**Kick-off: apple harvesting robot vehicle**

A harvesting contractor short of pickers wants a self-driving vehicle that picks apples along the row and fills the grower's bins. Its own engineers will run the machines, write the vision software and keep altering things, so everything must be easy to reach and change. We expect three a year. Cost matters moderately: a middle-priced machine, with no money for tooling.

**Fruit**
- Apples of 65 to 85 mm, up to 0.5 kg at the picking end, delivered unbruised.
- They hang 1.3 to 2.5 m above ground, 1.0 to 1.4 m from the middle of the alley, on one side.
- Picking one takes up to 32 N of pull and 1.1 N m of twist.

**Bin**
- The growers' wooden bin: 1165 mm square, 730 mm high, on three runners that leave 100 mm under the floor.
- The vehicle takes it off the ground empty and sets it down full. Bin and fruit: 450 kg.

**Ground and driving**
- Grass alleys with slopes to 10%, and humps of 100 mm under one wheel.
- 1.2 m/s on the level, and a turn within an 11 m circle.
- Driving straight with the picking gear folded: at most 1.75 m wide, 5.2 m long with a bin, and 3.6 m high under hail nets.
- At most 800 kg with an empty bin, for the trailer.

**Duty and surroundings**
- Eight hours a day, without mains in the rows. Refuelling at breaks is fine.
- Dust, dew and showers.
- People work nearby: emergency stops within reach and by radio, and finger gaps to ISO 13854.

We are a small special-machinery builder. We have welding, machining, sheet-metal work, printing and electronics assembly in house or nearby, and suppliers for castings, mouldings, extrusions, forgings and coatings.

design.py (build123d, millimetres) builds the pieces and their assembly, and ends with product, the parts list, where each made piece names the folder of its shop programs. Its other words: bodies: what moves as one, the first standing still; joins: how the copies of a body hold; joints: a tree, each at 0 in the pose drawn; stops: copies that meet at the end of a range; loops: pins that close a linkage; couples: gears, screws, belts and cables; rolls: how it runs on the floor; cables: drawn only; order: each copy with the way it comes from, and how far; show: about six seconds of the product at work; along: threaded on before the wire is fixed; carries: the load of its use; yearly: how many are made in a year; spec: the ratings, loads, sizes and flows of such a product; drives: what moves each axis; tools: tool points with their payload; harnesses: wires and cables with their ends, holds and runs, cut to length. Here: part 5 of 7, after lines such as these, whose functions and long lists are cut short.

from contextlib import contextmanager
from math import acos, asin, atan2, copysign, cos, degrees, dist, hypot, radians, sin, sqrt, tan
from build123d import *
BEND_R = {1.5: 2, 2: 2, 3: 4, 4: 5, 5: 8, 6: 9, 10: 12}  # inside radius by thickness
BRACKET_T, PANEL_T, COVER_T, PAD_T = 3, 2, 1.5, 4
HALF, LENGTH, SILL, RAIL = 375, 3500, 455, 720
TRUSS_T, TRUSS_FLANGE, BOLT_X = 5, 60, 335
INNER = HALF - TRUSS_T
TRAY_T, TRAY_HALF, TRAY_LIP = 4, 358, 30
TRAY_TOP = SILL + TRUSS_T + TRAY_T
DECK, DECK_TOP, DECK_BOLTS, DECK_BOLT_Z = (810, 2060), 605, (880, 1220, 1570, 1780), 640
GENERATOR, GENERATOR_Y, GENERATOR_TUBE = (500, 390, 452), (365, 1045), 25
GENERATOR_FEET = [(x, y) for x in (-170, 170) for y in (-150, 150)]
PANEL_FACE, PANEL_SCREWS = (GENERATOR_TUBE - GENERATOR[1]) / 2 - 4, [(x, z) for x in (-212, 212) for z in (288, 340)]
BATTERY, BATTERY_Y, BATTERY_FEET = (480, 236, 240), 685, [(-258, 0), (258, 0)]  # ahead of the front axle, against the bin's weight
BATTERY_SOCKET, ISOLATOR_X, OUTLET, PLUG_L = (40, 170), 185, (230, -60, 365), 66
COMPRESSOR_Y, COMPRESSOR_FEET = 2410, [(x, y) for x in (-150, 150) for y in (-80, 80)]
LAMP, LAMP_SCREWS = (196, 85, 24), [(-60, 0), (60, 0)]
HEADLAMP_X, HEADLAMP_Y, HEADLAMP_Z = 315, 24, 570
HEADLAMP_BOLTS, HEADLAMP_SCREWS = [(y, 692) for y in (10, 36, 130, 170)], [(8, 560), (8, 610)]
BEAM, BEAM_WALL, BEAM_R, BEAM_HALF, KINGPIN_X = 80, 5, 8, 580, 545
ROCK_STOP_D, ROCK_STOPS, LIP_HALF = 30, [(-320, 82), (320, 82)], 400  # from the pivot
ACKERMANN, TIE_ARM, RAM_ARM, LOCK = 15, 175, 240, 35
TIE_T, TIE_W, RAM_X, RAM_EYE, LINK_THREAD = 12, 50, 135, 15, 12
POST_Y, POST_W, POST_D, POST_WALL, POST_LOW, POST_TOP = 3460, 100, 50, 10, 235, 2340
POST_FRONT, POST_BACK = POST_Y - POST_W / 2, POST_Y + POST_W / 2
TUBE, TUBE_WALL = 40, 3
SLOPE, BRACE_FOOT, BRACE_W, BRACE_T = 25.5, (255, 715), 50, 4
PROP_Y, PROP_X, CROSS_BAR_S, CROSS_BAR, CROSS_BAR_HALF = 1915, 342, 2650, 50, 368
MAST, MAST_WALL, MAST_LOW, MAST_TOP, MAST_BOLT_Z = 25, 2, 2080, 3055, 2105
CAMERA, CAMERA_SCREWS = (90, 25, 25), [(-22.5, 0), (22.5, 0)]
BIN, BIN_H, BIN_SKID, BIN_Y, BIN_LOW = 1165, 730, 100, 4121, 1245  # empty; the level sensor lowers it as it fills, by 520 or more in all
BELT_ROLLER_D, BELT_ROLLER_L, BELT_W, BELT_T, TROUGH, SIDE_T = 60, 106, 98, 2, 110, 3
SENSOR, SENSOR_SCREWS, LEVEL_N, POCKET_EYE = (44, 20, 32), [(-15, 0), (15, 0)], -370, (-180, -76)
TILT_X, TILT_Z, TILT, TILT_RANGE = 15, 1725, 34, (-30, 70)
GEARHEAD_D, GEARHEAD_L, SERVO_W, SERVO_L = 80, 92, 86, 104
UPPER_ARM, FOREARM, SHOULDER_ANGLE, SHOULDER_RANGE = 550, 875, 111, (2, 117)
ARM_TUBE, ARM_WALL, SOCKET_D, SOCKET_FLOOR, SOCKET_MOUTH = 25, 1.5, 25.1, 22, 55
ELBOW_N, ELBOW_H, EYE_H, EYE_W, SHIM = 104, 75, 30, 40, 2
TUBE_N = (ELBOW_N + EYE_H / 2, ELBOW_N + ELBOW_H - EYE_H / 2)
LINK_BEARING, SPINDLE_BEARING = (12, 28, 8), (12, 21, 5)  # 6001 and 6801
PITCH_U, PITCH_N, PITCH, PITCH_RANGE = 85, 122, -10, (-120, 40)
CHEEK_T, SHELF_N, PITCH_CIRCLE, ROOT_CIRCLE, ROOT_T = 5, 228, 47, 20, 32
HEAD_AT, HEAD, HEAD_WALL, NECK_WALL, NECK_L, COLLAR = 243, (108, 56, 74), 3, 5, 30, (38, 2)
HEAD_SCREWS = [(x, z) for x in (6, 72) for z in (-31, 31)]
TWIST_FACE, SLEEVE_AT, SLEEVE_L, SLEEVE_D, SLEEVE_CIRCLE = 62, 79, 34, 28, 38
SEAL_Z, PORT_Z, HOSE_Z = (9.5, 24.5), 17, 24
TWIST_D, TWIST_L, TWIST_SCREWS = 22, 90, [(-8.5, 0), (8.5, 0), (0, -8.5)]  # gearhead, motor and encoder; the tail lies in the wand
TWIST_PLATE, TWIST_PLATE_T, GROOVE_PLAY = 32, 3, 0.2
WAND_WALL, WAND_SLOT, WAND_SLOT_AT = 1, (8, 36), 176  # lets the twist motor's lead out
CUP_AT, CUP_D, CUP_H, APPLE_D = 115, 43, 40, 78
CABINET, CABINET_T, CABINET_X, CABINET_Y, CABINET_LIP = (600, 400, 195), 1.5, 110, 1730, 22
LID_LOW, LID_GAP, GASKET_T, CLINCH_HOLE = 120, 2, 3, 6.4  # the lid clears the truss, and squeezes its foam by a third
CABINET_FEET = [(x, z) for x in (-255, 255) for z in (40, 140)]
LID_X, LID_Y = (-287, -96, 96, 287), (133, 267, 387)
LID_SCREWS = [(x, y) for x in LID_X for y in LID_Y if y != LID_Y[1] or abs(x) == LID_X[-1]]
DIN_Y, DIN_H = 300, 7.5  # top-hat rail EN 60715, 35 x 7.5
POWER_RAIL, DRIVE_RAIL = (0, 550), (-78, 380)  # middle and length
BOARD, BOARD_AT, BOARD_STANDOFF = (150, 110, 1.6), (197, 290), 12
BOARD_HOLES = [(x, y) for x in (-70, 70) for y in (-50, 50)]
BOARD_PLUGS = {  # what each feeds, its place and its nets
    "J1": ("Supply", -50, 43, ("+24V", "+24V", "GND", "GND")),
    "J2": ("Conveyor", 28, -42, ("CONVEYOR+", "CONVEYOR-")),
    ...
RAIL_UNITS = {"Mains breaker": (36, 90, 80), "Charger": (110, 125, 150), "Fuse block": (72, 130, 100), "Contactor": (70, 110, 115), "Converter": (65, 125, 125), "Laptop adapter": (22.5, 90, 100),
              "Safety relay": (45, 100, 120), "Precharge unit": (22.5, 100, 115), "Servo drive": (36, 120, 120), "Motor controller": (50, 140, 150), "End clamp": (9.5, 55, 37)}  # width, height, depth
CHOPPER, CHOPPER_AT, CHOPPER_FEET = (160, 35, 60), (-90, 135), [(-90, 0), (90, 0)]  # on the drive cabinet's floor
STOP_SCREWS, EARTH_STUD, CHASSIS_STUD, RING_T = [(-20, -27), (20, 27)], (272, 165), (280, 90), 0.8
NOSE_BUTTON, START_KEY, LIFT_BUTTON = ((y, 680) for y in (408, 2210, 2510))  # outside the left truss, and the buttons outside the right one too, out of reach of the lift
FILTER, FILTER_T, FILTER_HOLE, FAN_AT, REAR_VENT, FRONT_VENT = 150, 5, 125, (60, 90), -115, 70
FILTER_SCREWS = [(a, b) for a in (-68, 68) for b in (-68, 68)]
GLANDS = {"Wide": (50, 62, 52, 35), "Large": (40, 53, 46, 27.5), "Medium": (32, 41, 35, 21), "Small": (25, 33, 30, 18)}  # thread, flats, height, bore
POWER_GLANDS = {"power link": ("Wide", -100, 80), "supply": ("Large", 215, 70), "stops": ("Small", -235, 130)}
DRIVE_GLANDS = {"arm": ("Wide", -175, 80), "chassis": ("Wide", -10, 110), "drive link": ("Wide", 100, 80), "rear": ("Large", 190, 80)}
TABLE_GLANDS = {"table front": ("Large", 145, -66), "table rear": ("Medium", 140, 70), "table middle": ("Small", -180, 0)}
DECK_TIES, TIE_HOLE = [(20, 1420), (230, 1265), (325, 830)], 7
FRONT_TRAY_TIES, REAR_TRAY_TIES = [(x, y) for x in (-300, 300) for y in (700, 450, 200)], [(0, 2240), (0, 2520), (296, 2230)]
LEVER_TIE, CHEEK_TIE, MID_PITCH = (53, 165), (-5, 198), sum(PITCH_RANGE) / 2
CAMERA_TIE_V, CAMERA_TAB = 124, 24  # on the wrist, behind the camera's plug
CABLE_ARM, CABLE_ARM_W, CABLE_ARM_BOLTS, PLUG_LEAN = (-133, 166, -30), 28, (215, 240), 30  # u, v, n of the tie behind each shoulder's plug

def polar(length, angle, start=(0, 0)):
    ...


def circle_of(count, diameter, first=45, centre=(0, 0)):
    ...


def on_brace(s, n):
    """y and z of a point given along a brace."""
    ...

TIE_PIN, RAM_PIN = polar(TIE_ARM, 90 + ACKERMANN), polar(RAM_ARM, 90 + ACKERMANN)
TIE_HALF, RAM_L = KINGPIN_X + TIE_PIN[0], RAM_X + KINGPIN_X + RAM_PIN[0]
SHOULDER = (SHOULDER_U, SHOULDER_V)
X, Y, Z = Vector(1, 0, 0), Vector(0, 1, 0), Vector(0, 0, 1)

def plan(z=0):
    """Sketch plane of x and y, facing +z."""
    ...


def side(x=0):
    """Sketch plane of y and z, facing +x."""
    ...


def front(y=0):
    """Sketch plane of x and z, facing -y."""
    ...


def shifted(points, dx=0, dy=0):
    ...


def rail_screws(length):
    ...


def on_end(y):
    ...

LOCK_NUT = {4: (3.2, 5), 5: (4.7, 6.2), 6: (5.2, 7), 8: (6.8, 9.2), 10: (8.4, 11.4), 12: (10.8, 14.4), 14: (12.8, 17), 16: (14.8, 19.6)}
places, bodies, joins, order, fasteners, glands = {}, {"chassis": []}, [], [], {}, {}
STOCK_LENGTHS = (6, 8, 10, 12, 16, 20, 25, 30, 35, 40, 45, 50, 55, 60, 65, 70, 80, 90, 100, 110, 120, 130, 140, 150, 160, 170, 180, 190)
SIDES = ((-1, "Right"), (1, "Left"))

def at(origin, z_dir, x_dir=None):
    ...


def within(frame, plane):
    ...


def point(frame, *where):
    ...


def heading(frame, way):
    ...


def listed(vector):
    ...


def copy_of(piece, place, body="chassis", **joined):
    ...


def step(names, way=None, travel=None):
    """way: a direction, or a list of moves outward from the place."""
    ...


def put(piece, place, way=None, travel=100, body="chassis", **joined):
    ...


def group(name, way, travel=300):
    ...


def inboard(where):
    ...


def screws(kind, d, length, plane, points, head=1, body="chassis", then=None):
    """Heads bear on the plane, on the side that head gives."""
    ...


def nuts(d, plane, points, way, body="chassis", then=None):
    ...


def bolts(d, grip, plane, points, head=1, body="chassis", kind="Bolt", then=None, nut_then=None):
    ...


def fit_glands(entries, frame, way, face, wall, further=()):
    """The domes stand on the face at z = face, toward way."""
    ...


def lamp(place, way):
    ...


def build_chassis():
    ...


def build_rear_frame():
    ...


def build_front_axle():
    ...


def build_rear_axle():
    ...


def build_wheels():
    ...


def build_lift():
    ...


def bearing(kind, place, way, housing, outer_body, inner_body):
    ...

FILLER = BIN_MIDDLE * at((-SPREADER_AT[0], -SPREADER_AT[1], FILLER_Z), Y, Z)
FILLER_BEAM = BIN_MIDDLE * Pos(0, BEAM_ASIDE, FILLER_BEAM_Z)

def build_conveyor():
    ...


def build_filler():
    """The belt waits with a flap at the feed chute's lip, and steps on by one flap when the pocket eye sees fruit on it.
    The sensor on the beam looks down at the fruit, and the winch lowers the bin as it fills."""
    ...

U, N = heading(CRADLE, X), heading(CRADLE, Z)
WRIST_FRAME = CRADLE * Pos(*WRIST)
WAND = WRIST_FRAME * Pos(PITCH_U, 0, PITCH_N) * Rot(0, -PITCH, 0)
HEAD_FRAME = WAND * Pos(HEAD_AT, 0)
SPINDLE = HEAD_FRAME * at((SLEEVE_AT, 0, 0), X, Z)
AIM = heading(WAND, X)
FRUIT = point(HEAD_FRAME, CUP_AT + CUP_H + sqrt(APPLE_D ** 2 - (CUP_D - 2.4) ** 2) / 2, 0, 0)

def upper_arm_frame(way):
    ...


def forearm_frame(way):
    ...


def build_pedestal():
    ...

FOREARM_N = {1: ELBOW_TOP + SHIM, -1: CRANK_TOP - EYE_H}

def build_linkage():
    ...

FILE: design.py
def build_head():
    put("Head collar", HEAD_FRAME * at((0, 0, 0), -X), -AIM, 40, "wand", glue=put("Head housing", HEAD_FRAME, body="wand"))
    motor = HEAD_FRAME * at((TWIST_FACE, 0, 0), X, Z)
    step([copy_of("Twist motor", motor, "wand"), copy_of("Twist shaft", motor, "cup")], AIM, 150)
    put("Twist plate", motor, -Y, 50, "wand")
    screws("Cap screw", 2, 6, within(motor, plan(TWIST_PLATE_T)), TWIST_SCREWS, 1, "wand")
    with group("spindle", AIM, 60):
        sleeve = put("Spindle sleeve", SPINDLE, body="wand")
        rings = [bearing("Spindle", SPINDLE * Pos(0, 0, z), way * AIM, sleeve, "wand", "cup")[1] for z, way in ((0, -1), (SLEEVE_L - SPINDLE_BEARING[2], 1))]
        with group("sealed spindle", -AIM, 70):
            put("Spindle", SPINDLE, body="cup", press=rings)
            for z in SEAL_Z:
                put("Spindle seal", SPINDLE * Pos(0, 0, z), AIM, 50, "cup")
    screws("Tapping screw", 2.9, 13, within(SPINDLE, plan(SLEEVE_L)), circle_of(3, SLEEVE_CIRCLE, 60), 1, "wand")
    screws("Set screw", 4, 5, within(SPINDLE, front(-7.5)), [(0, -5.5)], 1, "cup")
    put("Hose elbow", HEAD_FRAME * Pos(SLEEVE_AT + PORT_Z, 0, SLEEVE_D / 2 - 1), [heading(WAND, Z) * 4.5, -Y * 50], body="wand")
    with group("cup and clip", AIM, 30):
        cup = put("Suction cup", SPINDLE * Pos(0, 0, CUP_AT - SLEEVE_AT), body="cup", press="Spindle-1")
        put("Cup clip", SPINDLE * Pos(0, 0, CUP_AT - SLEEVE_AT + 1), -AIM, 15, "cup", clamp=cup)


def cabinet_frame(way):
    return at((way * CABINET_X, CABINET_Y, DECK_TOP), way * X, way * Y)


POWER_UNITS = [["Safety relay"], ["Converter"], ["Contactor", "Precharge unit", "Contactor", "Fuse block"], ["Charger"], ["Mains breaker"]]  # each bank between two end clamps
DRIVE_UNITS = [["Servo drive"], ["Servo drive"], ["Servo drive"], ["Fuse block"], ["Motor controller"], ["Motor controller"], ["Laptop adapter"]]
STOP_PARTS = ["Stop box", "Stop button"]


def earth_stud(plane, spot, way, wall, rings, then=None):
    """One nut draws the stud onto bare metal, and a second clamps the ring terminals onto the first."""
    screws("Button screw", 5, 20, plane, [spot], -way)
    for high in (wall, wall + LOCK_NUT[5][1] + RING_T * rings):
        nuts(5, plane.offset(way * high), [spot], way, then=then)


def switch_box(parts, place, wall, then=None):
    step([copy_of(piece, place) for piece in parts], heading(place, Z), 40)
    screws("Cap screw", 4, next(n for n in STOCK_LENGTHS if n >= wall + 7), within(place, plan(-wall)), STOP_SCREWS, -1, then=then)


def air_filter(piece, where, out):
    place = at(where, out, Z.cross(out))
    put(piece, place, [out * 130, Z * 400] if out.Y > 0 else out, 60)
    screws("Tapping screw", 3.5, 13, within(place, plan(FILTER_T)), FILTER_SCREWS)

def build_cabinets():
    length, high, deep = CABINET
    for way, name, rail, units in ((-1, "Power", POWER_RAIL, POWER_UNITS), (1, "Drive", DRIVE_RAIL, DRIVE_UNITS)):
        frame, out, fixings = cabinet_frame(way), way * X, shifted(rail_screws(rail[1]), rail[0], DIN_Y)
        walls = {end: frame * Pos(end * length / 2, high / 2) * Rot(0, 0, 90 - 90 * end) for end in (-1, 1)}
        with group(f"{name.lower()} cabinet", [Z * 130, Y * 700]):
            shell = put(f"{name} cabinet", frame)
            ends = {end: put("Cabinet rear end" if end == way else "Cabinet vent end" if way > 0 else "Cabinet end", walls[end], heading(frame, X) * end, 50, weld=shell) for end in (-1, 1)}
            apron = put("Cabinet apron", frame * Pos(0, 0, deep - CABINET_T), out, 20, weld=[shell, *ends.values()])
            for x, y in LID_SCREWS:
                sheet = shell if y == LID_Y[-1] else ends[x // abs(x)] if abs(x) == LID_X[-1] else apron
                put("Clinch nut", frame * at((x, y, deep - CABINET_T), -Z), [-out * 15, heading(frame, (-x / 4, LID_Y[1] - y, 0)), out * 50], press=sheet)
            switch_box(["Radio receiver"] if way > 0 else STOP_PARTS, walls[way] * on_end(0).location, CABINET_T, lambda where: [-Y * 40, out * 200])
            fit_glands(DRIVE_GLANDS if way > 0 else POWER_GLANDS, frame, -1, 0, CABINET_T, [Z * 150, out * 220])
            hat = put(f"{name} rail", frame * Pos(rail[0], DIN_Y, CABINET_T), out, 220)
            bolts(5, 1 + CABINET_T, within(frame, plan(CABINET_T + 1)), fixings, kind="Button screw")
            row = ["End clamp", *[piece for bank in units for piece in (*bank, "End clamp")]]
            widths = [RAIL_UNITS[piece][0] for piece in row]
            for k, piece in enumerate(row):
                x = rail[0] + sum(widths[:k]) + (widths[k] - sum(widths)) / 2
                put(piece, frame * Pos(x, DIN_Y, CABINET_T), out, 220, snap=hat)
            if way > 0:
                spots = shifted(BOARD_HOLES, *BOARD_AT)
                step([copy_of("Board spacer", frame * Pos(*p, CABINET_T)) for p in spots], out, 30)
                screws("Cap screw", 3, 6, Plane(frame), spots, -1)
                put("IO board", frame * Pos(*BOARD_AT, CABINET_T + BOARD_STANDOFF), out, 220)
                screws("Cap screw", 3, 6, within(frame, plan(CABINET_T + BOARD_STANDOFF + BOARD[2])), spots)
                put("Brake chopper", frame * Pos(CHOPPER_AT[0], CABINET_T, CHOPPER_AT[1]), [Z * 160, out * 200])
                bolts(5, CABINET_T + 2, within(frame, front()), shifted(CHOPPER_FEET, *CHOPPER_AT), kind="Button screw", nut_then=lambda where: [Z * 150, out * 200])
            else:
                earth_stud(Plane(frame), EARTH_STUD, 1, CABINET_T, 2)
        bolts(6, CABINET_T + TRAY_T, within(frame, front(CABINET_T)), CABINET_FEET, -1, then=lambda where: [Z * 150, out * 200])
        if way < 0:
            earth_stud(within(frame, front(-TRAY_T)), CHASSIS_STUD, -1, TRAY_T + CABINET_T, 1, lambda where: [Y * 30, Z * 140, out * 200])
        else:
            air_filter("Outlet filter", (walls[-way] * on_end(FRONT_VENT).location).position, -Y)
        air_filter("Filter fan" if way > 0 else "Outlet filter", (walls[way] * on_end(REAR_VENT).location).position, Y)
    air_filter("Filter fan", point(cabinet_frame(-1), *FAN_AT, 0), X)


def build_supplies():
    for parts, spot in ((STOP_PARTS, NOSE_BUTTON), (STOP_PARTS, LIFT_BUTTON), (["Start box"], START_KEY)):
        switch_box(parts, at((HALF, *spot), X, Z), TRUSS_T, inboard)
    for spot in (NOSE_BUTTON, LIFT_BUTTON):
        switch_box(STOP_PARTS, at((-HALF, *spot), -X, Z), TRUSS_T, inboard)
    put("Battery", Pos(0, BATTERY_Y, TRAY_TOP), Z, 500)
    bolts(8, 4 + TRAY_T, plan(TRAY_TOP + 4), shifted(BATTERY_FEET, 0, BATTERY_Y))
    for way, hand in SIDES:
        put(f"{hand} lamp bracket", Pos(way * INNER, HEADLAMP_Y, HEADLAMP_Z), -Y, 220)
        bolts(6, TRUSS_T + BRACKET_T, side(way * HALF), HEADLAMP_BOLTS, way)
        bolts(4, TRUSS_T + BRACKET_T, side(way * HALF), HEADLAMP_SCREWS, way, kind="Button screw")
        lamp(at((way * HEADLAMP_X, HEADLAMP_Y, HEADLAMP_Z), -Y, Z), -Y)
        screws("Button screw", 5, 12, front(HEADLAMP_Y + 3), [(way * HEADLAMP_X, HEADLAMP_Z + z) for z, _ in LAMP_SCREWS], -1, then=inboard)
    for y, z, moves in ((GENERATOR_Y[1], DECK_TOP, [Z * 138, -Y * 450, Z * 600]), (GENERATOR_Y[0], TRAY_TOP, [Z * 700])):
        step([copy_of(f"Generator {part}", Pos(0, y, z)) for part in ("frame", "engine", "tank", "shield")], moves)
        screws("Bolt", 8, 20, plan(z - TRAY_T), shifted(GENERATOR_FEET, 0, y), -1)
        screws("Button screw", 6, 10, front(y + PANEL_FACE), shifted(PANEL_SCREWS, 0, z))
        put("Mains plug", Pos(0, y, z) * at(OUTLET, X, Y), X, 20)
    step([copy_of(f"Compressor {part}", Pos(0, COMPRESSOR_Y, TRAY_TOP)) for part in ("tank", "pump")], Z, 350)
    screws("Bolt", 8, 20, plan(TRAY_TOP - TRAY_T), shifted(COMPRESSOR_FEET, 0, COMPRESSOR_Y), -1)
    put("Rain cap", Pos(-CABINET_X, CABINET_Y - CABINET[0] / 2 - BEND_R[COVER_T], DECK_TOP + CABINET[1]), [Z * 110, Y * 900], glue="Power cabinet-1")  # bonding tape
    put("Laptop", Pos(55, 1620, DECK_TOP + CABINET[1]), [Z * 60, Y * 300, Z * 900], glue="Drive cabinet-1")


def close_up():
    put("Head cover", HEAD_FRAME * Pos(0, HEAD[1] / 2), -Y, 20, "wand")
    screws("Tapping screw", 2.9, 9.5, within(HEAD_FRAME, front(HEAD[1] / 2 + COVER_T)), HEAD_SCREWS, -1, "wand")
    for way, name in ((-1, "Power"), (1, "Drive")):
        frame = cabinet_frame(way) * Pos(0, 0, CABINET[2])
        past_post = [way * X * 4, -Y * 150, way * X * 400]
        put("Lid gasket", frame, past_post, glue=f"{name} cabinet-1")
        step([copy_of("Lid spacer", frame * Pos(*p)) for p in LID_SCREWS], way * X, 10)
        put("Cabinet lid", frame * Pos(0, 0, LID_GAP), past_post)
        screws("Button screw", 5, 10, within(frame, plan(LID_GAP + PANEL_T)), LID_SCREWS)
    put("Apple", at(FRUIT, heading(WAND, Z)), AIM, 60, "cup")


build_chassis()
build_rear_frame()
build_front_axle()
build_rear_axle()
build_wheels()
build_lift()
build_cabinets()
build_pedestal()
build_supplies()
build_linkage()
put("Fruit bin", Pos(0, BIN_Y, BIN_LOW), Y, 1250, "carriage", rests=["Fork pad-1", "Fork pad-2"])
build_filler()
build_conveyor()
close_up()


# Wiring
# 230 V: rear generator, breaker 10 A, charger; the front generator feeds the compressor alone.
# 48 V, 105 A with every drive at its rating: charger, and battery behind its isolator; fuse block, two contactors in series, the drive cabinet's fuse block.
#   From there, three servo drives (tilt and shoulders, 11 A each) and two controllers (wheels 42 A, 105 A for seconds; steering and winch 19 A).
#   Precharge: the first contactor closes on no load; 22 ohm across the second then charge the drives' 10 mF, with 2.5 A at most and in 0.7 s,
#   and the second closes on the last 5%, with 90 A. A chopper on the drives' side burns what the motors feed back above 57 V, up to 2 kW.
#   Each motor has one hybrid cable, in which the brake's and the encoder's pairs are screened from the phases.
#   Fuses: battery 125 A, drives 100 A, wheels 80 A, charger 25 A, steering and winch 20 A, each servo 15 A, chopper 15 A, converter 15 A.
# 24 V, 25 A: converter to the safety relay, its own cabinet's fan and the IO board. The board feeds belts, spreader, fruit sensors, lamps, valve, wrist pitch,
#   cup twist, router, the drive cabinet's fan and the laptop's 19 V adapter. The drives' logic (0.75 A) and brake coils (4 A) draw on it too, and not on the 48 V bus.
#   Each belt and the spreader has a switch and a fuse of its own; a shunt tells the board when the spreader stalls.
# Stop: any of five buttons (the right truss's two lie in series with the left lift stop), or the radio, opens the safety relay's six contacts. Two drop the contactors, two open the safe-torque-off channels of all five drives,
#   one cuts BRAKE, the only feed of the wheels', winch's, tilt's and shoulders' brake coils, and one cuts RUN, the rail of belts, spreader, wrist pitch and cup twist,
#   which the board senses. The spring brakes then hold; vacuum, lamps, fans, laptop and router stay on.
#   Only the key closes the relay again, and only if both contactors have dropped.
# Earth: from the breaker to a stud on the power cabinet, and on to one in the deck.
# Data: the laptop's USB to three cameras, the receiver and the board; CAN from the board to all drives.
def place_of(copy):
    piece, number = copy.rsplit("-", 1)
    return places[piece][int(number) - 1]


def end(copy, by, where, out, row=None, exit_way=None, **more):
    """where, out and row are given on the piece."""
    frame = place_of(copy)
    ways = {"row": row and listed(heading(frame, row)), "exit": exit_way and listed(exit_way)}
    return {"on": copy, "by": by, "at": listed(point(frame, *where)), "out": listed(heading(frame, out)), **{k: v for k, v in ways.items() if v}, **more}


def terminals(copy, across, deep, pitch=8):
    """A row in the underside of a unit on the rail."""
    return end(copy, "ferrule", (across, -RAIL_UNITS[copy[:-2]][1] / 2, deep), -Y, Z, pitch=pitch)


def signal_plug(copy, pins, across=0, shoulder=1):
    """On the upper or lower shoulder of a unit on the rail; in a daisy chain, a twin plug with two entries to each pin."""
    _, h, d = RAIL_UNITS[copy[:-2]]
    return end(copy, f"pluggable 3.81 {pins}", (across, shoulder * 0.39 * h, d - 12), Z, X, keyed="coding keys")


def board_plug(reference):
    """A screw-terminal plug: it goes onto the board on the bench, and takes its wires once they are threaded."""
    return {"board": "IO board-1", "ref": reference, "out": [1, 0, 0], "after": "IO board-1", "fitted_in_place": True, "keyed": "coding keys"}


def laptop_port(x, way, by="USB-A"):
    return end("Laptop-1", by, (x, way * 180, 9), way * Y, X)


def camera_port(number):
    return end(f"Camera-{number}", "USB-C", (CAMERA[0] / 2, 0, CAMERA[2] / 2), X, Y)


def lamp_lead(number):
    return end(f"Lamp-{number}", "screw", (LAMP[0] / 2, 0, 9), X, Y, pitch=3)


def fan_lead(number):
    return end(f"Filter fan-{number}", "screw", (0, 61, -32), Y, X, pitch=3)


def box_entry(copy):
    """A switch box takes its cable at the back."""
    return end(copy, "screw", (0, 0, 0), -Z, Y, pitch=2)


def mains_plug(number):
    return end(f"Generator engine-{number}", "screw", Vector(OUTLET) + X * PLUG_L, X, Y, drawn=f"Mains plug-{number}", pitch=3)


def sensor_plug(number):
    return end(f"Range sensor-{number}", "M8 4", (-SENSOR[0] / 2 - 7, 0, SENSOR[2] / 2), -X, Y, keyed="each reaches only its own sensor")


def servo_plug(number, exit_way=None):
    return end(f"Servo motor-{number}", "M17 9", (SERVO_W / 2 + 8, 0, 13 - GEARHEAD_L - SERVO_L), X, None, exit_way, keyed="each reaches only its own motor", fitted_in_place=True)


def through_gland(name):
    frame = place_of(glands[name])
    return {"by": glands[name], "at": listed(point(frame, 0, 0, GLANDS[glands[name].split()[0]][2] / 2 - 7)), "along": listed(heading(frame, Z))}


def tie(copy, where, along, frame=Pos()):
    return {"tie": copy, "at": listed(point(frame, *where)), "along": listed(heading(frame, along))}


def sticky_mount(copy, where, along):
    return {"by": "tape", "on": copy, "at": listed(where), "along": listed(along)}


def row_of_ties(name, copy, spots, kind=tie):
    way = (Vector(spots[1]) - Vector(spots[0])).normalized()
    return {f"{name} {k}": kind(copy, spot, way) for k, spot in enumerate(spots, 1)}


def straight(ties):
    names = list(ties)
    return [names[0], *[item for a, b in zip(names, names[1:]) for item in (round(dist(ties[a]["at"], ties[b]["at"])), b)]]


def cable(kind, d, start, finish, cores, pins=None, prefix="", far=None):
    """pins and far: those at the start and at the finish, where they don't count up from 1."""
    rows = [[prefix + net, str(pins[k] if pins else k + 1), str(far[k] if far else k + 1), colour, amps] for k, (net, colour, amps) in enumerate(cores)]
    return {"kind": kind, "d": d, "from": start, "to": finish, "cores": rows}


def board_cable(kind, d, reference, finish, amps, pins=None):
    nets = [BOARD_PLUGS[reference][3][k - 1] for k in pins or range(1, len(amps) + 1)]
    return cable(kind, d, reference, finish, list(zip(nets, ("brown", "blue", "white", "black", "grey", "pink"), amps)), pins)


def usb(start, finish):
    return {"kind": "USB robot cable", "d": 4.5, "from": start, "to": finish, "amps": 0.5}


def hose(colour, d, start, finish):
    return {"kind": f"{colour} PU hose {d}x{d - 2}", "d": d, "from": start, "to": finish}


def harness(name, ends, holds, runs, laid="@conveyor", **lines):
    return {"name": name, "after": laid, "ends": ends, "holds": holds, "runs": runs, **lines}


def trunk(*via):
    return {"via": list(via), "cover": "ties"}


def single_wires(start, finish, size, cores):
    """From 16 mm2 on, they are fine-stranded battery cable."""
    return [[net, f"{start}.{k}", f"{finish}.{k}", f"{size} mm2 {'silicone ' * (size >= 16)}{colour}", amps] for k, (net, colour, amps) in enumerate(cores, 1)]


def daisy_chain(names, size, cores):
    return [wire for a, b in zip(names, names[1:]) for wire in single_wires(a, b, size, cores)]


def jumper(name, start, finish, length, size, cores, laid="@conveyor"):
    return harness(name, {"a": start, "b": finish}, {}, [["a", length, "b"]], laid, wires=single_wires("a", "b", size, cores))


def poles(rail, amps):
    return [(rail + "+", "red", amps), (rail + "-", "black", amps)]


def coil(name):
    """A contactor's coil, and the mirror contact by which the safety relay sees that it has dropped."""
    return [*poles(name + " coil", 0.2), (name + " mirror 21", "white", 0.05), (name + " mirror 22", "blue", 0.05)]


def windings(names, size, amps):
    return [(name, f"{colour} {size} mm2", amps) for name, colour in zip(names, ("brown", "black", "grey"))]


MAINS = [("L", "brown", 5), ("N", "blue", 5), ("PE", "green-yellow", 0)]
BRAKE, WHEEL_BRAKE = ([("brake+", "violet 0.75 mm2", amps), ("brake-", "white 0.75 mm2", amps)] for amps in (0.5, 1))
ENABLE = [("+24V", "red", 0.75), ("GND", "black", 4.8), ("STO1", "white", 0.05), ("STO2", "grey", 0.05), ("BRAKE", "violet", 4)]
DRIVES = {"steering": "Motor controller-2", "wheels": "Motor controller-1", "rear": "Servo drive-3", "front": "Servo drive-2", "tilt": "Servo drive-1"}
DRIVE_CHAIN = ["steering", 80, "wheels", 180, "rear", 60, "front", 60, "tilt"]
ENCODER = [(net, f"{colour} 0.5 mm2", amps) for net, colour, amps in (("5V", "red", 0.1), ("0V", "blue", 0.1), ("A", "green", 0.02), ("B", "yellow", 0.02))]
SERVO_AMPS, WHEEL_AMPS, RAM_AMPS, WINCH_AMPS, CONVERTER_AMPS = 11, 21, 8.5, 10.5, 11
DRIVE_AMPS = 3 * SERVO_AMPS + 2 * WHEEL_AMPS + RAM_AMPS + WINCH_AMPS
STOP_LOOPS = [("11", "brown", 0.05), ("12", "white", 0.05), ("21", "blue", 0.05), ("22", "black", 0.05)]
SERIES_IN, SERIES_OUT = (1, 5, 3, 6), (2, 5, 4, 6)  # a stop box's contacts are 1-2 and 3-4; its through terminals 5 and 6 pass the way back


def arm_loom():
    upper, fore, lean = upper_arm_frame(1), forearm_frame(1), N * cos(radians(PLUG_LEAN)) - U * sin(radians(PLUG_LEAN))
    beside = ARM_TUBE / 2 + 7.5
    upper_ties = row_of_ties("upper arm", "Upper arm tube-2", [point(upper, r, beside, TUBE_N[1]) for r in (170, 400)])
    fore_ties = row_of_ties("forearm", "Forearm tube-1", [point(fore, r, beside, FOREARM_N[1] + EYE_H / 2) for r in (150, 390, 630)])
    ends = {**{f"drive {k}": terminals(f"Servo drive-{k}", 0, 84, 5) for k in (1, 2, 3)}, **{j: board_plug(j) for j in ("J5", "J6", "J7", "J9")},
            "tilt": servo_plug(1, -X), "front shoulder": servo_plug(2, lean), "rear shoulder": servo_plug(3, lean),
            "front flood": lamp_lead(1), "rear flood": lamp_lead(2), "tree camera": camera_port(2), "wrist camera": camera_port(3),
            "tree port": laptop_port(95, -1), "wrist port": laptop_port(135, -1), "valve": end("Ejector-1", "M8 4", (25, 0, 55), Z, X),
            "pitch": end("Pitch actuator-1", "lead", (0, -27.5, -30), -Y),
            "twist": end("Twist motor-1", "JST XH 6", (0, 0, -TWIST_L), -Z, X, after="Twist motor-1", fitted_in_place=True),
            "tank": end("Compressor tank-1", "fitting", (-60, -140, 170), -Y), "regulator": end("Filter regulator-1", "fitting", (-36, -3, 140), -X),
            "ejector": end("Ejector-1", "fitting", (0, 0, -14), -Z), "cup": end("Hose elbow-1", "fitting", (-13, 0, HOSE_Z - SLEEVE_D / 2 + 1), -X)}
    holds = {**{name: through_gland(name) for name in ("arm", *TABLE_GLANDS)}, **upper_ties, **fore_ties,
             "riser": sticky_mount("Power cabinet-1", (-93, 1555, 930), Z), "plate": tie("Motor plate-1", (-90, 1549, 1580), Z),
             "cabinet end": sticky_mount("Cabinet vent end-1", (135, CABINET_Y - CABINET[0] / 2 - 14, 980), X),
             "air 1": sticky_mount("Power cabinet-1", (-105.5, 2000, 850), Y), "air 2": sticky_mount("Power cabinet-1", (-105.5, 1680, 980), (0, -0.7, 0.7)),
             "lever": tie("Wrist lever-1", (LEVER_TIE[0], 33, LEVER_TIE[1]), X.rotate(Axis.Y, -MID_PITCH), WRIST_FRAME),
             "cheek": tie("Wrist cheek-1", (CHEEK_TIE[0], -31, CHEEK_TIE[1]), X, WRIST_FRAME),
             "camera tab": tie("Wrist cheek-1", (0, CAMERA_TIE_V, SHELF_N + 3), Y, WRIST_FRAME),
             **{f"cradle {k}": tie(f"Cable arm-{k}", point(place, 0, CABLE_ARM[1] - 7, CABLE_ARM[2]), lean) for k, place in enumerate(places["Cable arm"], 1)},
             "wand": tie("Wand-1", (150, 18, 0), X, WAND)}
    runs = [["drive 1", 230, "arm"], ["drive 2", 215, "arm"], ["drive 3", 215, "arm"],
            ["J5", 615, [270, 1750, 670], "arm"], ["J6", 575, [260, 1750, 680], "arm"], ["J7", 695, [250, 1880, 820], [270, 1750, 660], "arm"], ["J9", 725, [250, 1900, 820], [270, 1750, 650], "arm"],
            trunk("arm", 355, "riser"), ["riser", 670, "plate", 280, "tilt"],
            ["riser", 525, "table middle", 410, [-170, 1180, 1560], "front flood"], ["table middle", 410, [-170, 1260, 1560], "rear flood"],
            ["tree port", 540, "table middle"], ["table middle", 690, [-170, 1200, 1600], "tree camera"],
            ["tank", 380, "air 1", 370, "air 2", 600, "table middle"], ["table middle", 200, "regulator"],
            trunk("riser", 365, [-80, 1490, 1015], "cabinet end"),
            ["cabinet end", 385, "table rear", 900, [400, 1340, 1560], "cradle 2", 107, "rear shoulder"], ["table rear", 185, "valve"],
            ["cabinet end", 510, "table front", 900, [400, 1100, 1560], "cradle 1", 107, "front shoulder"], ["wrist port", 420, "table front"],
            trunk("table front", 930, *straight(upper_ties), 550, listed(point(upper, UPPER_ARM + 90, 0, 180)), *straight(fore_ties)),
            ["forearm 3", 313, listed(point(WRIST_FRAME, -20, 70, 215)), "lever", 210, "wand"],
            ["ejector", 145, "table front"], ["forearm 3", 340, "camera tab", 38, "wrist camera"],
            ["forearm 3", 340, listed(point(WRIST_FRAME, -70, 140, 232)), listed(point(WRIST_FRAME, -90, 40, 235)), "cheek", 125, "pitch"],
            ["wand", 195, listed(point(HEAD_FRAME, 0, 0, HOSE_Z)), listed(point(HEAD_FRAME, TWIST_FACE, 0, HOSE_Z)), "cup"], ["wand", 66, listed(point(WAND, WAND_SLOT_AT, ARM_TUBE / 2 - WAND_WALL, 0)), "twist"]]
    cables = [*[cable("3x2.5+2x0.75+4x0.5 screened hybrid robot cable", 13, f"drive {k}", axis, [*windings("UVW", 2.5, SERVO_AMPS), *BRAKE, *ENCODER], prefix=axis + " ")
                for k, axis in enumerate(("tilt", "front shoulder", "rear shoulder"), 1)],
              board_cable("2x0.75 cable", 5.6, "J5", "front flood", [0.85] * 2, (1, 3)), board_cable("2x0.75 cable", 5.6, "J5", "rear flood", [0.85] * 2, (2, 4)),
              cable("4x0.25 cable", 4.8, "J6", "valve", [(net, colour, 0.1) for net, colour in zip(BOARD_PLUGS["J6"][3], ("brown", "white", "blue", "black"))]),
              board_cable("4x0.5 screened robot cable", 6.4, "J7", "pitch", [2.1, 2.1, 0.05, 0.05]),
              board_cable("6x0.25 screened robot cable", 5.6, "J9", "twist", [0.85, 0.85, 0.02, 0.02, 0.01, 0.01]),
              usb("tree port", "tree camera"), usb("wrist port", "wrist camera"), hose("blue", 8, "tank", "regulator"), hose("white", 6, "ejector", "cup")]
    return harness("Arm", ends, holds, runs, cables=cables)


def rear_loom():
    def under_brace(way, stations, gap):
        return [(way * 350, *on_brace(s, -BRACE_W - gap)) for s in stations]

    post = row_of_ties("post", "Brace post-2", [(PROP_X, PROP_Y + TUBE / 2 + 15, z) for z in (1180, 1340)])
    left = row_of_ties("left brace", "Left brace-1", under_brace(1, (2030, 2480, 2840, 3200), 12.5))
    right = row_of_ties("right brace", "Right brace-1", under_brace(-1, (2820, 3150), 10))
    cross = row_of_ties("cross bar", "Cross bar-1", [(x, *on_brace(CROSS_BAR_S, -BRACE_W - 5)) for x in (200, -200)], sticky_mount)
    mast = row_of_ties("mast", "Mast-1", [(HALF + MAST / 2, POST_Y - MAST / 2 - 3.2, z) for z in (2420, 2680, 2940)])
    beam = row_of_ties("beam", "Filler beam-1", [point(FILLER_BEAM, s, 0, -TUBE / 2 - gap) for s, gap in ((-310, 6.5), (-130, 5), (75, 4))])
    down = row_of_ties("filler side", "Filler inner side-1", [point(FILLER, s, 75, -TROUGH / 2 - SIDE_T - 3.2) for s in (-220, -340)], sticky_mount)
    ends = {"controller": terminals("Motor controller-2", 12, 105, 6), **{j: board_plug(j) for j in ("J2", "J3", "J8", "J12")}, "J13": {"board": "IO board-1", "ref": "J13", "out": [1, 0, 0]},
            "winch": end("Winch-1", "lead", (100, -50, -15), -Y), "router": end("Router-1", "lead", (48, -40, 0), -Z),
            "conveyor": end("Belt motor-2", "lead", (-12, -170, -32), -Y), "filler": end("Belt motor-1", "lead", (-12, -170, -32), -Y),
            "spreader": end("Spreader motor-1", "lead", (-12, -150, -61), -Z), "pocket": sensor_plug(1), "level": sensor_plug(2),
            "camera": camera_port(1), "receiver": end("Satellite receiver-1", "lead", (0, -22, 7), -Y),
            "adapter in": terminals("Laptop adapter-1", 0, 75, 5), "adapter out": terminals("Laptop adapter-1", 0, 45, 5), "fan": fan_lead(1),
            "laptop": laptop_port(55, 1, "barrel"), "board port": laptop_port(95, 1), "camera port": laptop_port(135, 1), "receiver port": laptop_port(175, 1)}
    holds = {"rear": through_gland("rear"), "riser": sticky_mount("Drive cabinet-1", (97, 1920, 998), Z), **post, **left, **right, **cross, **mast, **beam, **down,
             "left post": sticky_mount("Post-2", (335, POST_FRONT - 3.2, 2270), Z), "right post": sticky_mount("Dropped gusset-1", (-HALF - 8, POST_Y, 2060), Y),
             "gusset": sticky_mount("Dropped gusset-1", (-HALF - 7, 3580, 2105), (0, 0.8, 0.6)),
             "eye": sticky_mount("Filler outer side-1", point(FILLER, -308, -136, TROUGH / 2 + SIDE_T + 2.6), heading(FILLER, Y))}
    past_brace = listed((300, *on_brace(3330, -55)))
    runs = [["controller", 270, "rear"], ["J2", 230, "rear"], ["J3", 240, "rear"], ["J8", 335, "rear"], ["J12", 280, "rear"], ["J13", 305, "rear"],
            ["J8", 210, "adapter in"], ["adapter out", 245, "rear"], ["J8", 240, "fan"],
            trunk("rear", 385, "riser", 345, *straight(post), 285, *straight(left)), ["left brace 4", 375, past_brace, "left post", 220, *straight(mast), 125, "router"],
            ["riser", 125, "laptop"], ["riser", 140, "board port"], ["camera port", 295, "post 1"], ["receiver port", 275, "post 1"],
            ["left brace 4", 435, past_brace, "winch"], ["left brace 4", 545, past_brace, [250, 3390, 2370], "camera"], ["left brace 4", 480, past_brace, [300, 3385, 2355], "receiver"],
            trunk("left brace 2", 260, *straight(cross), 260, *straight(right), 355, "right post", 132, "gusset", 380, [-315, 3700, 2145], "beam 1"), ["right post", 400, [-540, 3640, 2040], "conveyor"],
            [*straight(beam), 250, listed(point(FILLER_BEAM, 165, -45, 10)), "filler"], ["gusset", 260, [-320, 3675, 2160], "level"],
            ["beam 1", 385, listed(point(FILLER, -200, -215, -85)), listed(point(FILLER, -295, -225, 0)), "eye", 105, "pocket"],
            ["beam 2", 210, *straight(down), 230, "spreader"]]
    cables = [cable("2x2.5+2x0.75+4x0.5 screened hybrid cable", 12, "controller", "winch", [*windings(("M1", "M2"), 2.5, WINCH_AMPS), *BRAKE, *ENCODER], prefix="winch "),
              board_cable("2x1.5 cable", 6.8, "J2", "conveyor", [2.5] * 2), board_cable("2x1.5 cable", 6.8, "J3", "filler", [2.5] * 2),
              board_cable("2x0.75 cable", 5.6, "J3", "spreader", [0.65] * 2, (3, 4)),
              *[board_cable("2x0.75 cable", 5.6, "J8", load, [amps] * 2, (k, k + 3)) for k, (load, amps) in enumerate((("adapter in", 3), ("router", 0.25), ("fan", 0.2)), 1)],
              cable("2x0.75 cable", 5.6, "adapter out", "laptop", poles("19V", 3.4)),
              *[cable("3x0.25 cable", 4.3, "J12", name, [("SENSE+", "brown", 0.05), (name.upper(), "white", 0.01), ("GND", "blue", 0.05)], pins)
                for name, pins in (("pocket", (1, 2, 3)), ("level", (4, 5, 6)))],
              usb("board port", "J13"), usb("camera port", "camera"), usb("receiver port", "receiver")]
    return harness("Rear", ends, holds, runs, cables=cables)


def chassis_loom():
    sills = {way: row_of_ties(f"{hand.lower()} sill", f"{hand} truss-1", [(way * 352, y, SILL + TRUSS_T + 5 + 2 * way) for y in (1580, 1400, 1040, 900)]) for way, hand in SIDES}
    trays = {way: row_of_ties(f"{hand.lower()} tray", "Front tray-1", [(x, y, TRAY_TOP + 4.5 + way) for x, y in FRONT_TRAY_TIES if x * way > 0]) for way, hand in SIDES}
    rear = row_of_ties("rear tray", "Rear tray-1", [(*spot, TRAY_TOP + 15.5) for spot in REAR_TRAY_TIES[:2]])
    chord = row_of_ties("chord", "Left truss-1", [(BOLT_X, y - 90, RAIL - TRUSS_T - gap) for y, gap in ((START_KEY[0], 6), (LIFT_BUTTON[0], 5.5))], sticky_mount)
    right_chord = row_of_ties("right chord", "Right truss-1", [(-BOLT_X, y, RAIL - TRUSS_T - gap) for y, gap in (
        (LIFT_BUTTON[0] - 90, 5.5), (START_KEY[0] - 90, 5.5), (1800, 3), (1480, 3), (1160, 3), (830, 3), (NOSE_BUTTON[0] + 90, 3))], sticky_mount)

    def loop_to(name):
        """The lift stop's loop reaches each further box through the contacts before it, and all share the way back."""
        return [(f"{'lift' if net[1] == '2' else name} stop {net}", colour, amps) for net, colour, amps in STOP_LOOPS]
    ends = {"right channel": terminals("Motor controller-1", -12, 110, 6), "left channel": terminals("Motor controller-1", 12, 110, 6),
            "ram channel": terminals("Motor controller-2", -12, 105, 6), "J4": board_plug("J4"), "ram": end("Steering ram-1", "M12 power 5", (170, -62, 31), Z, X),
            **{f"{hand} wheel": end(f"Wheel motor-{k}", "M40 9", (65, 0, 135), X, Y, fitted_in_place=True, keyed="coded inserts") for k, hand in ((1, "right"), (2, "left"))},
            "right lamp": lamp_lead(3), "left lamp": lamp_lead(4),
            "generator": mains_plug(2), "compressor": end("Compressor pump-1", "lead", (170, 0, 350), X),
            "nose stop": box_entry("Stop box-2"), "lift stop": box_entry("Stop box-3"), "key": box_entry("Start box-1"),
            "right nose stop": box_entry("Stop box-4"), "right lift stop": box_entry("Stop box-5"),
            "nose input": terminals("Safety relay-1", 0, 85, 5), "lift input": terminals("Safety relay-1", 0, 55, 5), "start input": terminals("Safety relay-1", -14, 55, 5)}
    holds = {**{name: through_gland(name) for name in ("chassis", "deck", "stops")}, **sills[-1], **sills[1], **trays[-1], **trays[1], **rear, **chord, **right_chord,
             "deck edge": sticky_mount("Deck-1", (110, DECK[1] - 12, DECK_TOP + 6), X), "right deck edge": sticky_mount("Deck-1", (-110, DECK[1] - 12, DECK_TOP + 3), X),
             "aft sill": tie("Left truss-1", (352, 1910, SILL + TRUSS_T + 4), Y), "aft tray": tie("Rear tray-1", (*REAR_TRAY_TIES[2], TRAY_TOP + 4), Y)}
    runs = [["right channel", 200, "chassis"], ["left channel", 200, "chassis"], ["ram channel", 200, "chassis"], ["J4", 340, "chassis"],
            ["nose input", 170, "stops"], ["lift input", 150, "stops"], ["start input", 155, "stops"], ["stops", 355, "deck"], ["nose stop", 430, "left tray 1"],
            ["stops", 280, "deck edge", 300, *straight(chord), 128, "lift stop"], ["chord 1", 128, "key"],
            ["deck edge", 221, "right deck edge", 300, "right chord 2"], ["right chord 1", 128, "right lift stop"], [*straight(right_chord), 128, "right nose stop"],
            trunk("chassis", 220, "deck"), ["deck", 615, *straight(rear), 645, [-120, 2850, 400], "right wheel"], ["rear tray 2", 635, [120, 2850, 400], "left wheel"], ["deck", 365, "ram"],
            ["deck", 435, *straight(sills[-1]), 215, *straight(trays[-1]), 345, [-320, 75, 660], "right lamp"],
            ["deck", 525, *straight(sills[1]), 215, *straight(trays[1]), 345, [320, 75, 660], "left lamp"],
            ["generator", 640, [350, 300, 832], [390, 290, 770], [392, 275, 660], [372, 250, 595], [320, 270, 520], "left tray 2"],
            ["left sill 1", 340, "aft sill", 340, "aft tray", 490, [285, 2380, 700], "compressor"]]
    cables = [*[cable("3x6+2x0.75+4x0.5 screened hybrid cable", 15, f"{hand} channel", f"{hand} wheel", [*windings("UVW", 6, WHEEL_AMPS), *WHEEL_BRAKE, *ENCODER], prefix=hand + " ")
                for hand in ("right", "left")],
              cable("4x0.34 cable", 5.2, "nose input", "nose stop", STOP_LOOPS, prefix="nose stop "),
              cable("4x0.34 cable", 5.2, "lift input", "lift stop", loop_to("lift"), far=SERIES_IN),
              cable("4x0.34 cable", 5.2, "lift stop", "right lift stop", loop_to("right lift"), SERIES_OUT, far=SERIES_IN),
              cable("4x0.34 cable", 5.2, "right lift stop", "right nose stop", loop_to("right nose"), SERIES_OUT),
              cable("2x0.5 cable", 5, "start input", "key", poles("start", 0.05)),
              cable("2x1.5+3x0.5 screened hybrid robot cable", 9, "ram channel", "ram", [*windings(("M1", "M2"), 1.5, RAM_AMPS), *ENCODER[:3]], prefix="ram "),
              board_cable("2x0.75 cable", 5.6, "J4", "right lamp", [0.85] * 2, (1, 3)), board_cable("2x0.75 cable", 5.6, "J4", "left lamp", [0.85] * 2, (2, 4)),
              cable("white 3x1.5 cable", 7.1, "generator", "compressor", MAINS)]
    return harness("Chassis", ends, holds, runs, "@drive cabinet", cables=cables)


def supply_loom():
    ends = {"generator": mains_plug(1), "battery": end("Battery-1", "SB175", (BATTERY[0] / 2 + 4, *BATTERY_SOCKET), X, Y),
            "breaker": terminals("Mains breaker-1", 9, 52), "fuses": terminals("Fuse block-1", -4, 74, 12)}
    holds = {"supply": through_gland("supply"), **{f"deck {k}": tie("Deck-1", (x, y, DECK_TOP + 12), Y) for k, (x, y) in enumerate(DECK_TIES, 1)}}
    runs = [["breaker", 225, "supply"], ["fuses", 285, "supply", 193, "deck 1", 305, "deck 2", 475, [305, 1050, 615], "deck 3", 130, "battery"], ["deck 2", 590, [320, 1020, 740], "generator"]]
    return harness("Supply", ends, holds, runs, "@drive cabinet",
                   cables=[cable("3x1.5 cable", 7.1, "generator", "breaker", MAINS)], wires=single_wires("battery", "fuses", 25, poles("48V", DRIVE_AMPS + CONVERTER_AMPS)))


def cabinet_link():
    ends = {"contactor": terminals("Contactor-1", -15, 68, 12), "fuses": terminals("Fuse block-2", -4, 74, 12), "converter": terminals("Converter-1", 0, 90, 6),
            "J1": board_plug("J1"), "J11": board_plug("J11"), "contact": terminals("Safety relay-1", 14, 55, 6),
            "relay": terminals("Safety relay-1", 14, 88, 5), "radio": end("Radio receiver-1", "lead", (0, 0, 0), -Z),
            "enable": terminals("Safety relay-1", -4, 22, 5),
            **{name: {**signal_plug(copy, 5, shoulder=-1), "after": "IO board-1", "fitted_in_place": True} for name, copy in DRIVES.items()}}
    runs = [["contactor", 210, "power link"], trunk("power link", 190, "drive link"), ["drive link", 320, "fuses"], ["converter", 235, "power link"], ["relay", 270, "power link"],
            ["drive link", 340, "J1"], ["drive link", 300, "radio"], ["contact", 255, "power link"], ["drive link", 320, "J11"],
            ["enable", 265, "power link"], ["drive link", 325, *DRIVE_CHAIN]]
    supply = [(net, colour, 7.5) for net, colour in zip(BOARD_PLUGS["J1"][3], ("red", "brown", "blue", "black"))]
    cables = [cable("4x1.5 cable", 8, "converter", "J1", supply), board_cable("2x1.5 cable", 6.8, "J11", "contact", [8.6] * 2),
              cable("6x0.34 cable", 6, "relay", "radio", [*STOP_LOOPS, ("+24V", "red", 0.1), ("0V", "grey", 0.1)], prefix="radio "),
              cable("5x0.75 cable", 7, "enable", "steering", ENABLE)]
    return harness("Link", ends, {name: through_gland(name) for name in ("power link", "drive link")}, runs,
                   cables=cables, wires=single_wires("contactor", "fuses", 35, poles("drives", DRIVE_AMPS)) + daisy_chain(list(DRIVES), 0.75, ENABLE))


def can_bus():
    ends = {"J10": board_plug("J10"), **{name: signal_plug(copy, 3, 8) for name, copy in DRIVES.items()}}
    cores = [(net, colour, 0.05) for net, colour in zip(BOARD_PLUGS["J10"][3], ("yellow", "green", "black"))]
    return harness("CAN", ends, {}, [{"via": ["J10", 295, *DRIVE_CHAIN], "cover": "twisted"}], "IO board-1", wires=daisy_chain(list(ends), 0.34, cores))


def second_coil():
    """The safety relay starts the precharge unit, which feeds the second contactor's coil once the drives are charged."""
    ends = {"relay": signal_plug("Safety relay-1", 4, 11), "precharge": signal_plug("Precharge unit-1", 4), "contactor": signal_plug("Contactor-1", 4)}
    sources = ("precharge.3", "precharge.4", "relay.3", "relay.4")
    wires = [[net, source, f"contactor.{k}", f"0.75 mm2 {colour}", amps] for k, (source, (net, colour, amps)) in enumerate(zip(sources, coil("second")), 1)]
    fork = {"at": listed(Vector(ends["contactor"]["at"]) + Vector(-45, 40, 0)), "along": listed(Y)}
    runs = [["relay", 110, "fork"], ["fork", 65, "contactor"], ["fork", 110, "precharge"]]
    return harness("Second coil", ends, {"fork": fork}, runs, ON_BENCH, wires=wires + single_wires("relay", "precharge", 0.75, poles("precharge", 0.25)))


def earth_ring(stud, where, out, row):
    return {"on": f"Button screw M5x20-{stud}", "by": "ring M5", "at": listed(point(cabinet_frame(-1), *where)), "out": listed(out), "row": listed(row)}


RING_SEAT, ON_BENCH = CABINET_T + LOCK_NUT[5][1], "Mains breaker-1"
harnesses = [
    arm_loom(), rear_loom(), chassis_loom(), supply_loom(), cabinet_link(), can_bus(), second_coil(),
    harness("Right stop", {"a": terminals("Safety relay-1", -14, 85, 5), "b": box_entry("Stop box-1")}, {}, [["a", 77, "b"]],
            cables=[cable("4x0.34 cable", 5.2, "a", "b", STOP_LOOPS, prefix="right stop ")]),
    harness("Ejector air", {"a": end("Filter regulator-1", "fitting", (36, -3, 140), X), "b": end("Ejector-1", "fitting", (-66, 0, 20), -X)}, {}, [["a", 195, "b"]],
            cables=[hose("blue", 8, "a", "b")]),
    jumper("Earth", terminals("Mains breaker-1", 9, 20), earth_ring(1, (*EARTH_STUD, RING_SEAT), Z, -X), 85, 2.5, MAINS[2:]),
    jumper("Chassis earth", earth_ring(1, (*EARTH_STUD, RING_SEAT + RING_T), -Z, -X), earth_ring(2, (CHASSIS_STUD[0], RING_SEAT, CHASSIS_STUD[1]), X, Z), 185, 2.5, MAINS[2:]),
    jumper("Charger in", terminals("Mains breaker-1", -9, 25), terminals("Charger-1", 20, 25), 75, 1.5, MAINS),
    jumper("Charger out", terminals("Charger-1", -25, 25), terminals("Fuse block-1", 24, 25), 74, 6, poles("48V", 20)),
    jumper("First contactor", terminals("Fuse block-1", -4, 22, 12), terminals("Contactor-2", -2, 22, 12), 113, 25, poles("48V", DRIVE_AMPS)),
    jumper("Second contactor", terminals("Contactor-2", -17, 68, 12), terminals("Contactor-1", 6, 68, 12), 113, 25, poles("between", DRIVE_AMPS), ON_BENCH),
    jumper("Converter in", terminals("Fuse block-1", -24, 45), terminals("Converter-1", 15, 45), 260, 2.5, poles("48V", CONVERTER_AMPS), ON_BENCH),
    jumper("Relay supply", terminals("Converter-1", -15, 25), terminals("Safety relay-1", 14, 25), 58, 1.5, [("+24V", "red", 5.4), ("GND", "black", 5.4)]),
    jumper("First coil", signal_plug("Safety relay-1", 4, -11), signal_plug("Contactor-2", 4), 315, 0.75, coil("first"), ON_BENCH),
    jumper("Precharge in", terminals("Contactor-2", 0, 92), terminals("Precharge unit-1", 5, 92), 62, 2.5, poles("between", 2.5), ON_BENCH),
    jumper("Precharge out", terminals("Precharge unit-1", -5, 92), terminals("Contactor-1", 0, 92), 62, 2.5, poles("drives", 2.5), ON_BENCH),
    jumper("Chopper feed", terminals("Fuse block-2", 24, 70), end("Brake chopper-1", "ferrule", (CHOPPER[0] / 2 - 20, CHOPPER[1], 0), Y, Z, pitch=8), 215, 2.5, poles("drives", 2)),
    jumper("Fan feed", terminals("Converter-1", 0, 14), fan_lead(2), 290, 0.75, [("+24V", "red", 0.2), ("GND", "black", 0.2)]),
    jumper("Tilt feed", terminals("Fuse block-2", -24, 14), terminals("Servo drive-1", 0, 14), 170, 2.5, poles("drives", SERVO_AMPS)),
    jumper("Front shoulder feed", terminals("Fuse block-2", -24, 32), terminals("Servo drive-2", 0, 32), 115, 2.5, poles("drives", SERVO_AMPS)),
    jumper("Rear shoulder feed", terminals("Fuse block-2", -24, 50), terminals("Servo drive-3", 0, 50), 62, 2.5, poles("drives", SERVO_AMPS)),
    jumper("Wheel feed", terminals("Fuse block-2", 20, 42, 12), terminals("Motor controller-1", 6, 42, 12), 93, 16, poles("drives", 2 * WHEEL_AMPS)),
    jumper("Steering feed", terminals("Fuse block-2", 20, 16), terminals("Motor controller-2", 0, 16), 145, 4, poles("drives", RAM_AMPS + WINCH_AMPS)),
]

# Motion
def hinge(name, on, moves, where, axis, travel=None):
    return {"name": name, "type": "hinge", "on": on, "moves": moves, "at": listed(where), "axis": listed(axis), **({"range": listed(travel)} if travel else {})}


def slide(name, on, moves, where, axis, travel):
    return {**hinge(name, on, moves, where, axis, travel), "type": "slide"}


def loop(first, second, where, axis):
    return {"between": [first, second], "at": listed(where), "axis": listed(axis)}


def drive(joint, fixed, moving, rated, peak, speed, brake=True):
    return {"joint": joint, "by": [fixed, moving], "rated": rated, "peak": peak, "speed": speed, "brake": brake}


def crank_angle(pivot, crank, target, link, hand):
    """The angle of a crank whose link reaches the target."""
    span = dist(pivot, target)
    return degrees(atan2(target[1] - pivot[1], target[0] - pivot[0]) + hand * acos((crank ** 2 + span ** 2 - link ** 2) / (2 * crank * span)))


def ram_stroke(turn):
    """How far the ram is out when the right knuckle has turned so far."""
    return dist(polar(RAM_ARM, 90 - ACKERMANN + turn, (-KINGPIN_X, 0)), (RAM_X, RAM_PIN[1])) - RAM_L


def arm_pose(tilt, u, v, pitch):
    """Joint values that put the wrist at u, v on the cradle."""
    shoulders = [crank_angle(SHOULDER, UPPER_ARM, (u, way * v), FOREARM, 1) - SHOULDER_ANGLE for way in (1, -1)]
    return {"tilt": tilt - TILT, "front shoulder": round(shoulders[0], 1), "rear shoulder": round(shoulders[1], 1), "wrist pitch": pitch - PITCH}


OUTER_LOCK = crank_angle((-KINGPIN_X, 0), TIE_ARM, polar(TIE_ARM, 90 + ACKERMANN + LOCK, (KINGPIN_X, 0)), 2 * TIE_HALF, 1) - 90 + ACKERMANN
ROCK = degrees(atan2(*reversed(ROCK_STOPS[1])) - asin((BEAM + ROCK_STOP_D) / 2 / hypot(*ROCK_STOPS[1])))
DROP = (545, -585)  # over the belt's carrying run
OVER_CONVEYOR = arm_pose(17, *DROP, -119)
SHOULDER_TRAVEL = [angle - SHOULDER_ANGLE for angle in SHOULDER_RANGE]
